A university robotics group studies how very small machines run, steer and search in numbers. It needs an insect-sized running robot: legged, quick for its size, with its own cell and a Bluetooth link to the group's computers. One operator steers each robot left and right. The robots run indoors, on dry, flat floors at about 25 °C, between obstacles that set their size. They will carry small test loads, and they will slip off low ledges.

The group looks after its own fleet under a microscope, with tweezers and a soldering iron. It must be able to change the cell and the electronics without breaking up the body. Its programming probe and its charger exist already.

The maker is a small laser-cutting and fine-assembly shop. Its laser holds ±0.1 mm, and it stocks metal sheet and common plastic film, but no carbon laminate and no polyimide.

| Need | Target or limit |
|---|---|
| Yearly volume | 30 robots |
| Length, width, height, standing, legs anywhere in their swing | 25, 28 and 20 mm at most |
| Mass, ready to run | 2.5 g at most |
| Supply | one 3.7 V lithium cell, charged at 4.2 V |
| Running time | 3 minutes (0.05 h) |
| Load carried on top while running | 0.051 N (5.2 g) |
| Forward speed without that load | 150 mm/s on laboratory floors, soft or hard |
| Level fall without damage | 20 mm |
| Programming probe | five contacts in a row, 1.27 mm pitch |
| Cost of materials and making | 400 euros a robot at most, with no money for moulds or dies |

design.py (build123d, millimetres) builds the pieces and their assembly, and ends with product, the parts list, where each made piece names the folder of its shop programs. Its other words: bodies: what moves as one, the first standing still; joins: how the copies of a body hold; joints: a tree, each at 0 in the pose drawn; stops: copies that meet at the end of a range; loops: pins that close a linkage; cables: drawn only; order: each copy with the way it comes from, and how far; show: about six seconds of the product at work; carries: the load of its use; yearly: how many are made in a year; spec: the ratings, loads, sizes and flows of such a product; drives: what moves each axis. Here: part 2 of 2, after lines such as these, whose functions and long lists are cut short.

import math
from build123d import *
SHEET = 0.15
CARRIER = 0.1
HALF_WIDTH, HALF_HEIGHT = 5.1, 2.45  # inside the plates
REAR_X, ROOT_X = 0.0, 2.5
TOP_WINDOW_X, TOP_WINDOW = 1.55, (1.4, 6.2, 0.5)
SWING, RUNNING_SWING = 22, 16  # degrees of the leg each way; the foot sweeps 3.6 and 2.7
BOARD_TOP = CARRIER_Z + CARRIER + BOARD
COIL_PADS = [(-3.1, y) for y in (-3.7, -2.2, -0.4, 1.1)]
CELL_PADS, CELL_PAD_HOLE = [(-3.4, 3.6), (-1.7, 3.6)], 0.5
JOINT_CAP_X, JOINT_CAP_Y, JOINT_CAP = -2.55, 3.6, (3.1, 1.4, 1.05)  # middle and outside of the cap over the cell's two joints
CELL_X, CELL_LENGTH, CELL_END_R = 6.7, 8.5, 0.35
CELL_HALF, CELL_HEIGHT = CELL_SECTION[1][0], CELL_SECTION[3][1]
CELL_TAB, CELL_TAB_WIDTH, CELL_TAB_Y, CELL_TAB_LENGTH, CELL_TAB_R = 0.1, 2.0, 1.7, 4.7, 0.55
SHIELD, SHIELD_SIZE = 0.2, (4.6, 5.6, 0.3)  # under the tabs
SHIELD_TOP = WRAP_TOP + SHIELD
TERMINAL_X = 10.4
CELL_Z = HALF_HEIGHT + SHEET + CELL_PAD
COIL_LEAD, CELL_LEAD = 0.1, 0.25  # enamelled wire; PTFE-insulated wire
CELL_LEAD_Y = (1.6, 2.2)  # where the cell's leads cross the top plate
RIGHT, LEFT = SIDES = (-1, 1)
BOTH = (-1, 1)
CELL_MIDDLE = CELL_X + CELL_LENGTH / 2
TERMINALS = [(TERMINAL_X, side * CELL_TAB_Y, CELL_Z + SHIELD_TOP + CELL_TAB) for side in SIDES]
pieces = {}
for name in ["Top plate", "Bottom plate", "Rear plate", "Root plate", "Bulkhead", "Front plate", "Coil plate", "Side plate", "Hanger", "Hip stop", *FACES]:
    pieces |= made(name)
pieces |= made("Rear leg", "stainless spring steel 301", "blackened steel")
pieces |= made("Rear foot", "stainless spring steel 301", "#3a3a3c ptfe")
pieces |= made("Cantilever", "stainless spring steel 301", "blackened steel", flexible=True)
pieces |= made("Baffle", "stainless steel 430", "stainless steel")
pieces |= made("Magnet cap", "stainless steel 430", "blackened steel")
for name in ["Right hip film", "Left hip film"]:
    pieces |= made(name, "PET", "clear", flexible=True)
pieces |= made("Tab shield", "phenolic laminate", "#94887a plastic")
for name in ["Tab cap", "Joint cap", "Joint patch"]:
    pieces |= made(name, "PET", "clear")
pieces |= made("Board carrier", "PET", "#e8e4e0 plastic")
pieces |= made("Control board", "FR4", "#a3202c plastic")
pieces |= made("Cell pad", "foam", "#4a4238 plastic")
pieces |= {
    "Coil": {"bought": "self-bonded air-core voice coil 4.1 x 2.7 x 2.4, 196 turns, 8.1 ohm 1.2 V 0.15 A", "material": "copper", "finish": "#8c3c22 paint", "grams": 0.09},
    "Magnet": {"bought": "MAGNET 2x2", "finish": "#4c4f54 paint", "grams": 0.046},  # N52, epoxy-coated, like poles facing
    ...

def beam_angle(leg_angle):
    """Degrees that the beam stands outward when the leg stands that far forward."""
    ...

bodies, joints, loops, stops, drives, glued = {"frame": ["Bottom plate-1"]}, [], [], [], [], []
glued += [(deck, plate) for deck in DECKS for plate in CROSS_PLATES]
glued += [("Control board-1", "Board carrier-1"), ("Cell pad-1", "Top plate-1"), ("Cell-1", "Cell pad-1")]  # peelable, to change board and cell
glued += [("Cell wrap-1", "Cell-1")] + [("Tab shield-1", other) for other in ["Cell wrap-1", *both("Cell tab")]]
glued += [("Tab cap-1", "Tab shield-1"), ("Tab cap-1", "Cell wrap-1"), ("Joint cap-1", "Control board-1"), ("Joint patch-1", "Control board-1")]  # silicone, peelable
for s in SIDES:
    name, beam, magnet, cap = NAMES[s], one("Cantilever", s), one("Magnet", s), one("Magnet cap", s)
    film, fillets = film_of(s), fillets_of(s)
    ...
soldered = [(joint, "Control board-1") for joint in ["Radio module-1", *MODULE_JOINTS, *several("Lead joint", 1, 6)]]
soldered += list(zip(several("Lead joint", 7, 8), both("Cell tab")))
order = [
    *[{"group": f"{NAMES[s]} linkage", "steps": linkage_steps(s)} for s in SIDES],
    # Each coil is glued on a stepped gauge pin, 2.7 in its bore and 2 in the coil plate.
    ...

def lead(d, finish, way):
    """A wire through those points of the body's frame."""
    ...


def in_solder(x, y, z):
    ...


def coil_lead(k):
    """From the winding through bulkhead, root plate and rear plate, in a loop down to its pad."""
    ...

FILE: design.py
def cell_lead(side, deck_y, pad):
    """From the tab down the cell's front (right) or rear (left), along the top plate, through its window and the rear plate's."""
    top, deck, nose = CELL_Z + SHIELD_TOP, HALF_HEIGHT + SHEET + CELL_LEAD, CELL_X + CELL_LENGTH
    edge, flank = CELL_TAB_Y + CELL_TAB_WIDTH / 2 + 0.6, -CELL_HALF - 0.4
    skirt = JOINT_CAP_Y - JOINT_CAP[1] / 2 + CARRIER / 2
    over_cell = {
        RIGHT: [(CELL_X + SHIELD_SIZE[0] + CARRIER / 2, -CELL_TAB_Y, top + 0.35), (nose - 2.5, -1.8, top + 0.2), (nose - 0.1, -2.0, top + 0.05), (nose + 0.35, -2.4, top - 1.6), (nose + 0.3, -3.6, deck + 0.9),
                (nose - 1.0, flank, deck + 0.1), (CELL_MIDDLE, flank, deck), (CELL_X, flank + 0.5, deck + 0.1), (CELL_X - 2, -1.0, deck + 0.1)],
        LEFT: [(TERMINAL_X, SHIELD_SIZE[1] / 2 + CARRIER / 2, top + 0.35), (TERMINAL_X - 0.3, edge, top + 0.1), (CELL_X - 0.2, edge, top), (CELL_X - 0.8, edge, top - 1.3),
               (CELL_X - 0.7, (edge + deck_y) / 2, deck + 1.4), (CELL_X - 2, deck_y, deck)],
    }
    window = [(ROOT_X + 0.1, deck_y, deck + 0.2), (TOP_WINDOW_X, deck_y, HALF_HEIGHT - 0.3)]
    astern = [(0.7, deck_y, 0.7), (-0.4, deck_y + 0.5, -0.2), (pad[0] + 0.3, skirt - 0.65, -2.9), (pad[0], skirt, BOARD_TOP + 0.4), in_solder(*pad, BOARD_TOP)]
    return lead(CELL_LEAD, SLEEVES[side], [in_solder(*TERMINALS[SIDES.index(side)]), *over_cell[side], *window, *astern])


# Rails: cell 3.7 V, 0.22 A at most, by two 0.25 leads to J4. Step-down converter U4 makes 1.9 V, 0.3 A, for the bridges;
#   U5 makes 3.3 V, 20 mA for radio module A1 and the bridges' logic. Two pins of A1 feed inverter U3 and microphone U6.
# Right coil: bridge U1 and ballast R7 give 1.2 V, 0.15 A, on pads J2 and the coil's own two wire ends. Left coil: U2, R8 and J3, likewise.
# U7 with Q1 and Q2 guards the cell against short circuit, deep discharge and overcharge. It is charged on pads TP6 and TP7, 4.2 V and 20 mA, which also wakes U7.
# No switch, brake, encoder or stop button: A1 turns off bridges, converter, inverter and microphone, which leaves about 10 uA.
# The leads are tacked with glue to the rear plate's window, so that the shaking doesn't reach their solder.
ENAMEL = "#9a6a58 paint"
SLEEVES = {RIGHT: "#3a3230 plastic", LEFT: "#7a4034 plastic"}  # minus, plus
cables = [coil_lead(k) for k in range(len(COIL_PADS))]
cables += [cell_lead(side, y, pad) for side, y, pad in zip(SIDES, CELL_LEAD_Y, reversed(CELL_PADS))]


def stride(right, left, seconds=0.25):
    """One stroke back and forward, each leg by its share of the running swing."""
    shares = {"right beam": right, "left beam": left}
    return [{"move": {joint: beam_angle(way * share * RUNNING_SWING) for joint, share in shares.items()}, "seconds": seconds} for way in BOTH]


product = {
    "name": "Insect-sized running microrobot",
    "yearly": 30,
    "pieces": pieces,
    "bodies": bodies,
    "joins": [[a, b, "glue"] for a, b in glued] + [[a, b, "solder"] for a, b in soldered],
    "joints": joints,
    "loops": loops,
    "stops": stops,
    "drives": drives,
    "cables": cables,
    "order": order,
    "show": 4 * stride(1, 1) + 2 * stride(1, 0) + 2 * stride(0, 1) + 6 * stride(0.3, 0.3, 0.12) + stride(0, 0)[:1],
    "carries": [{"on": ["Top plate-1"], "newtons": 0.051}],
    "spec": {"grams": 1.76, "volts": 3.7, "run_hours": 0.05},
}
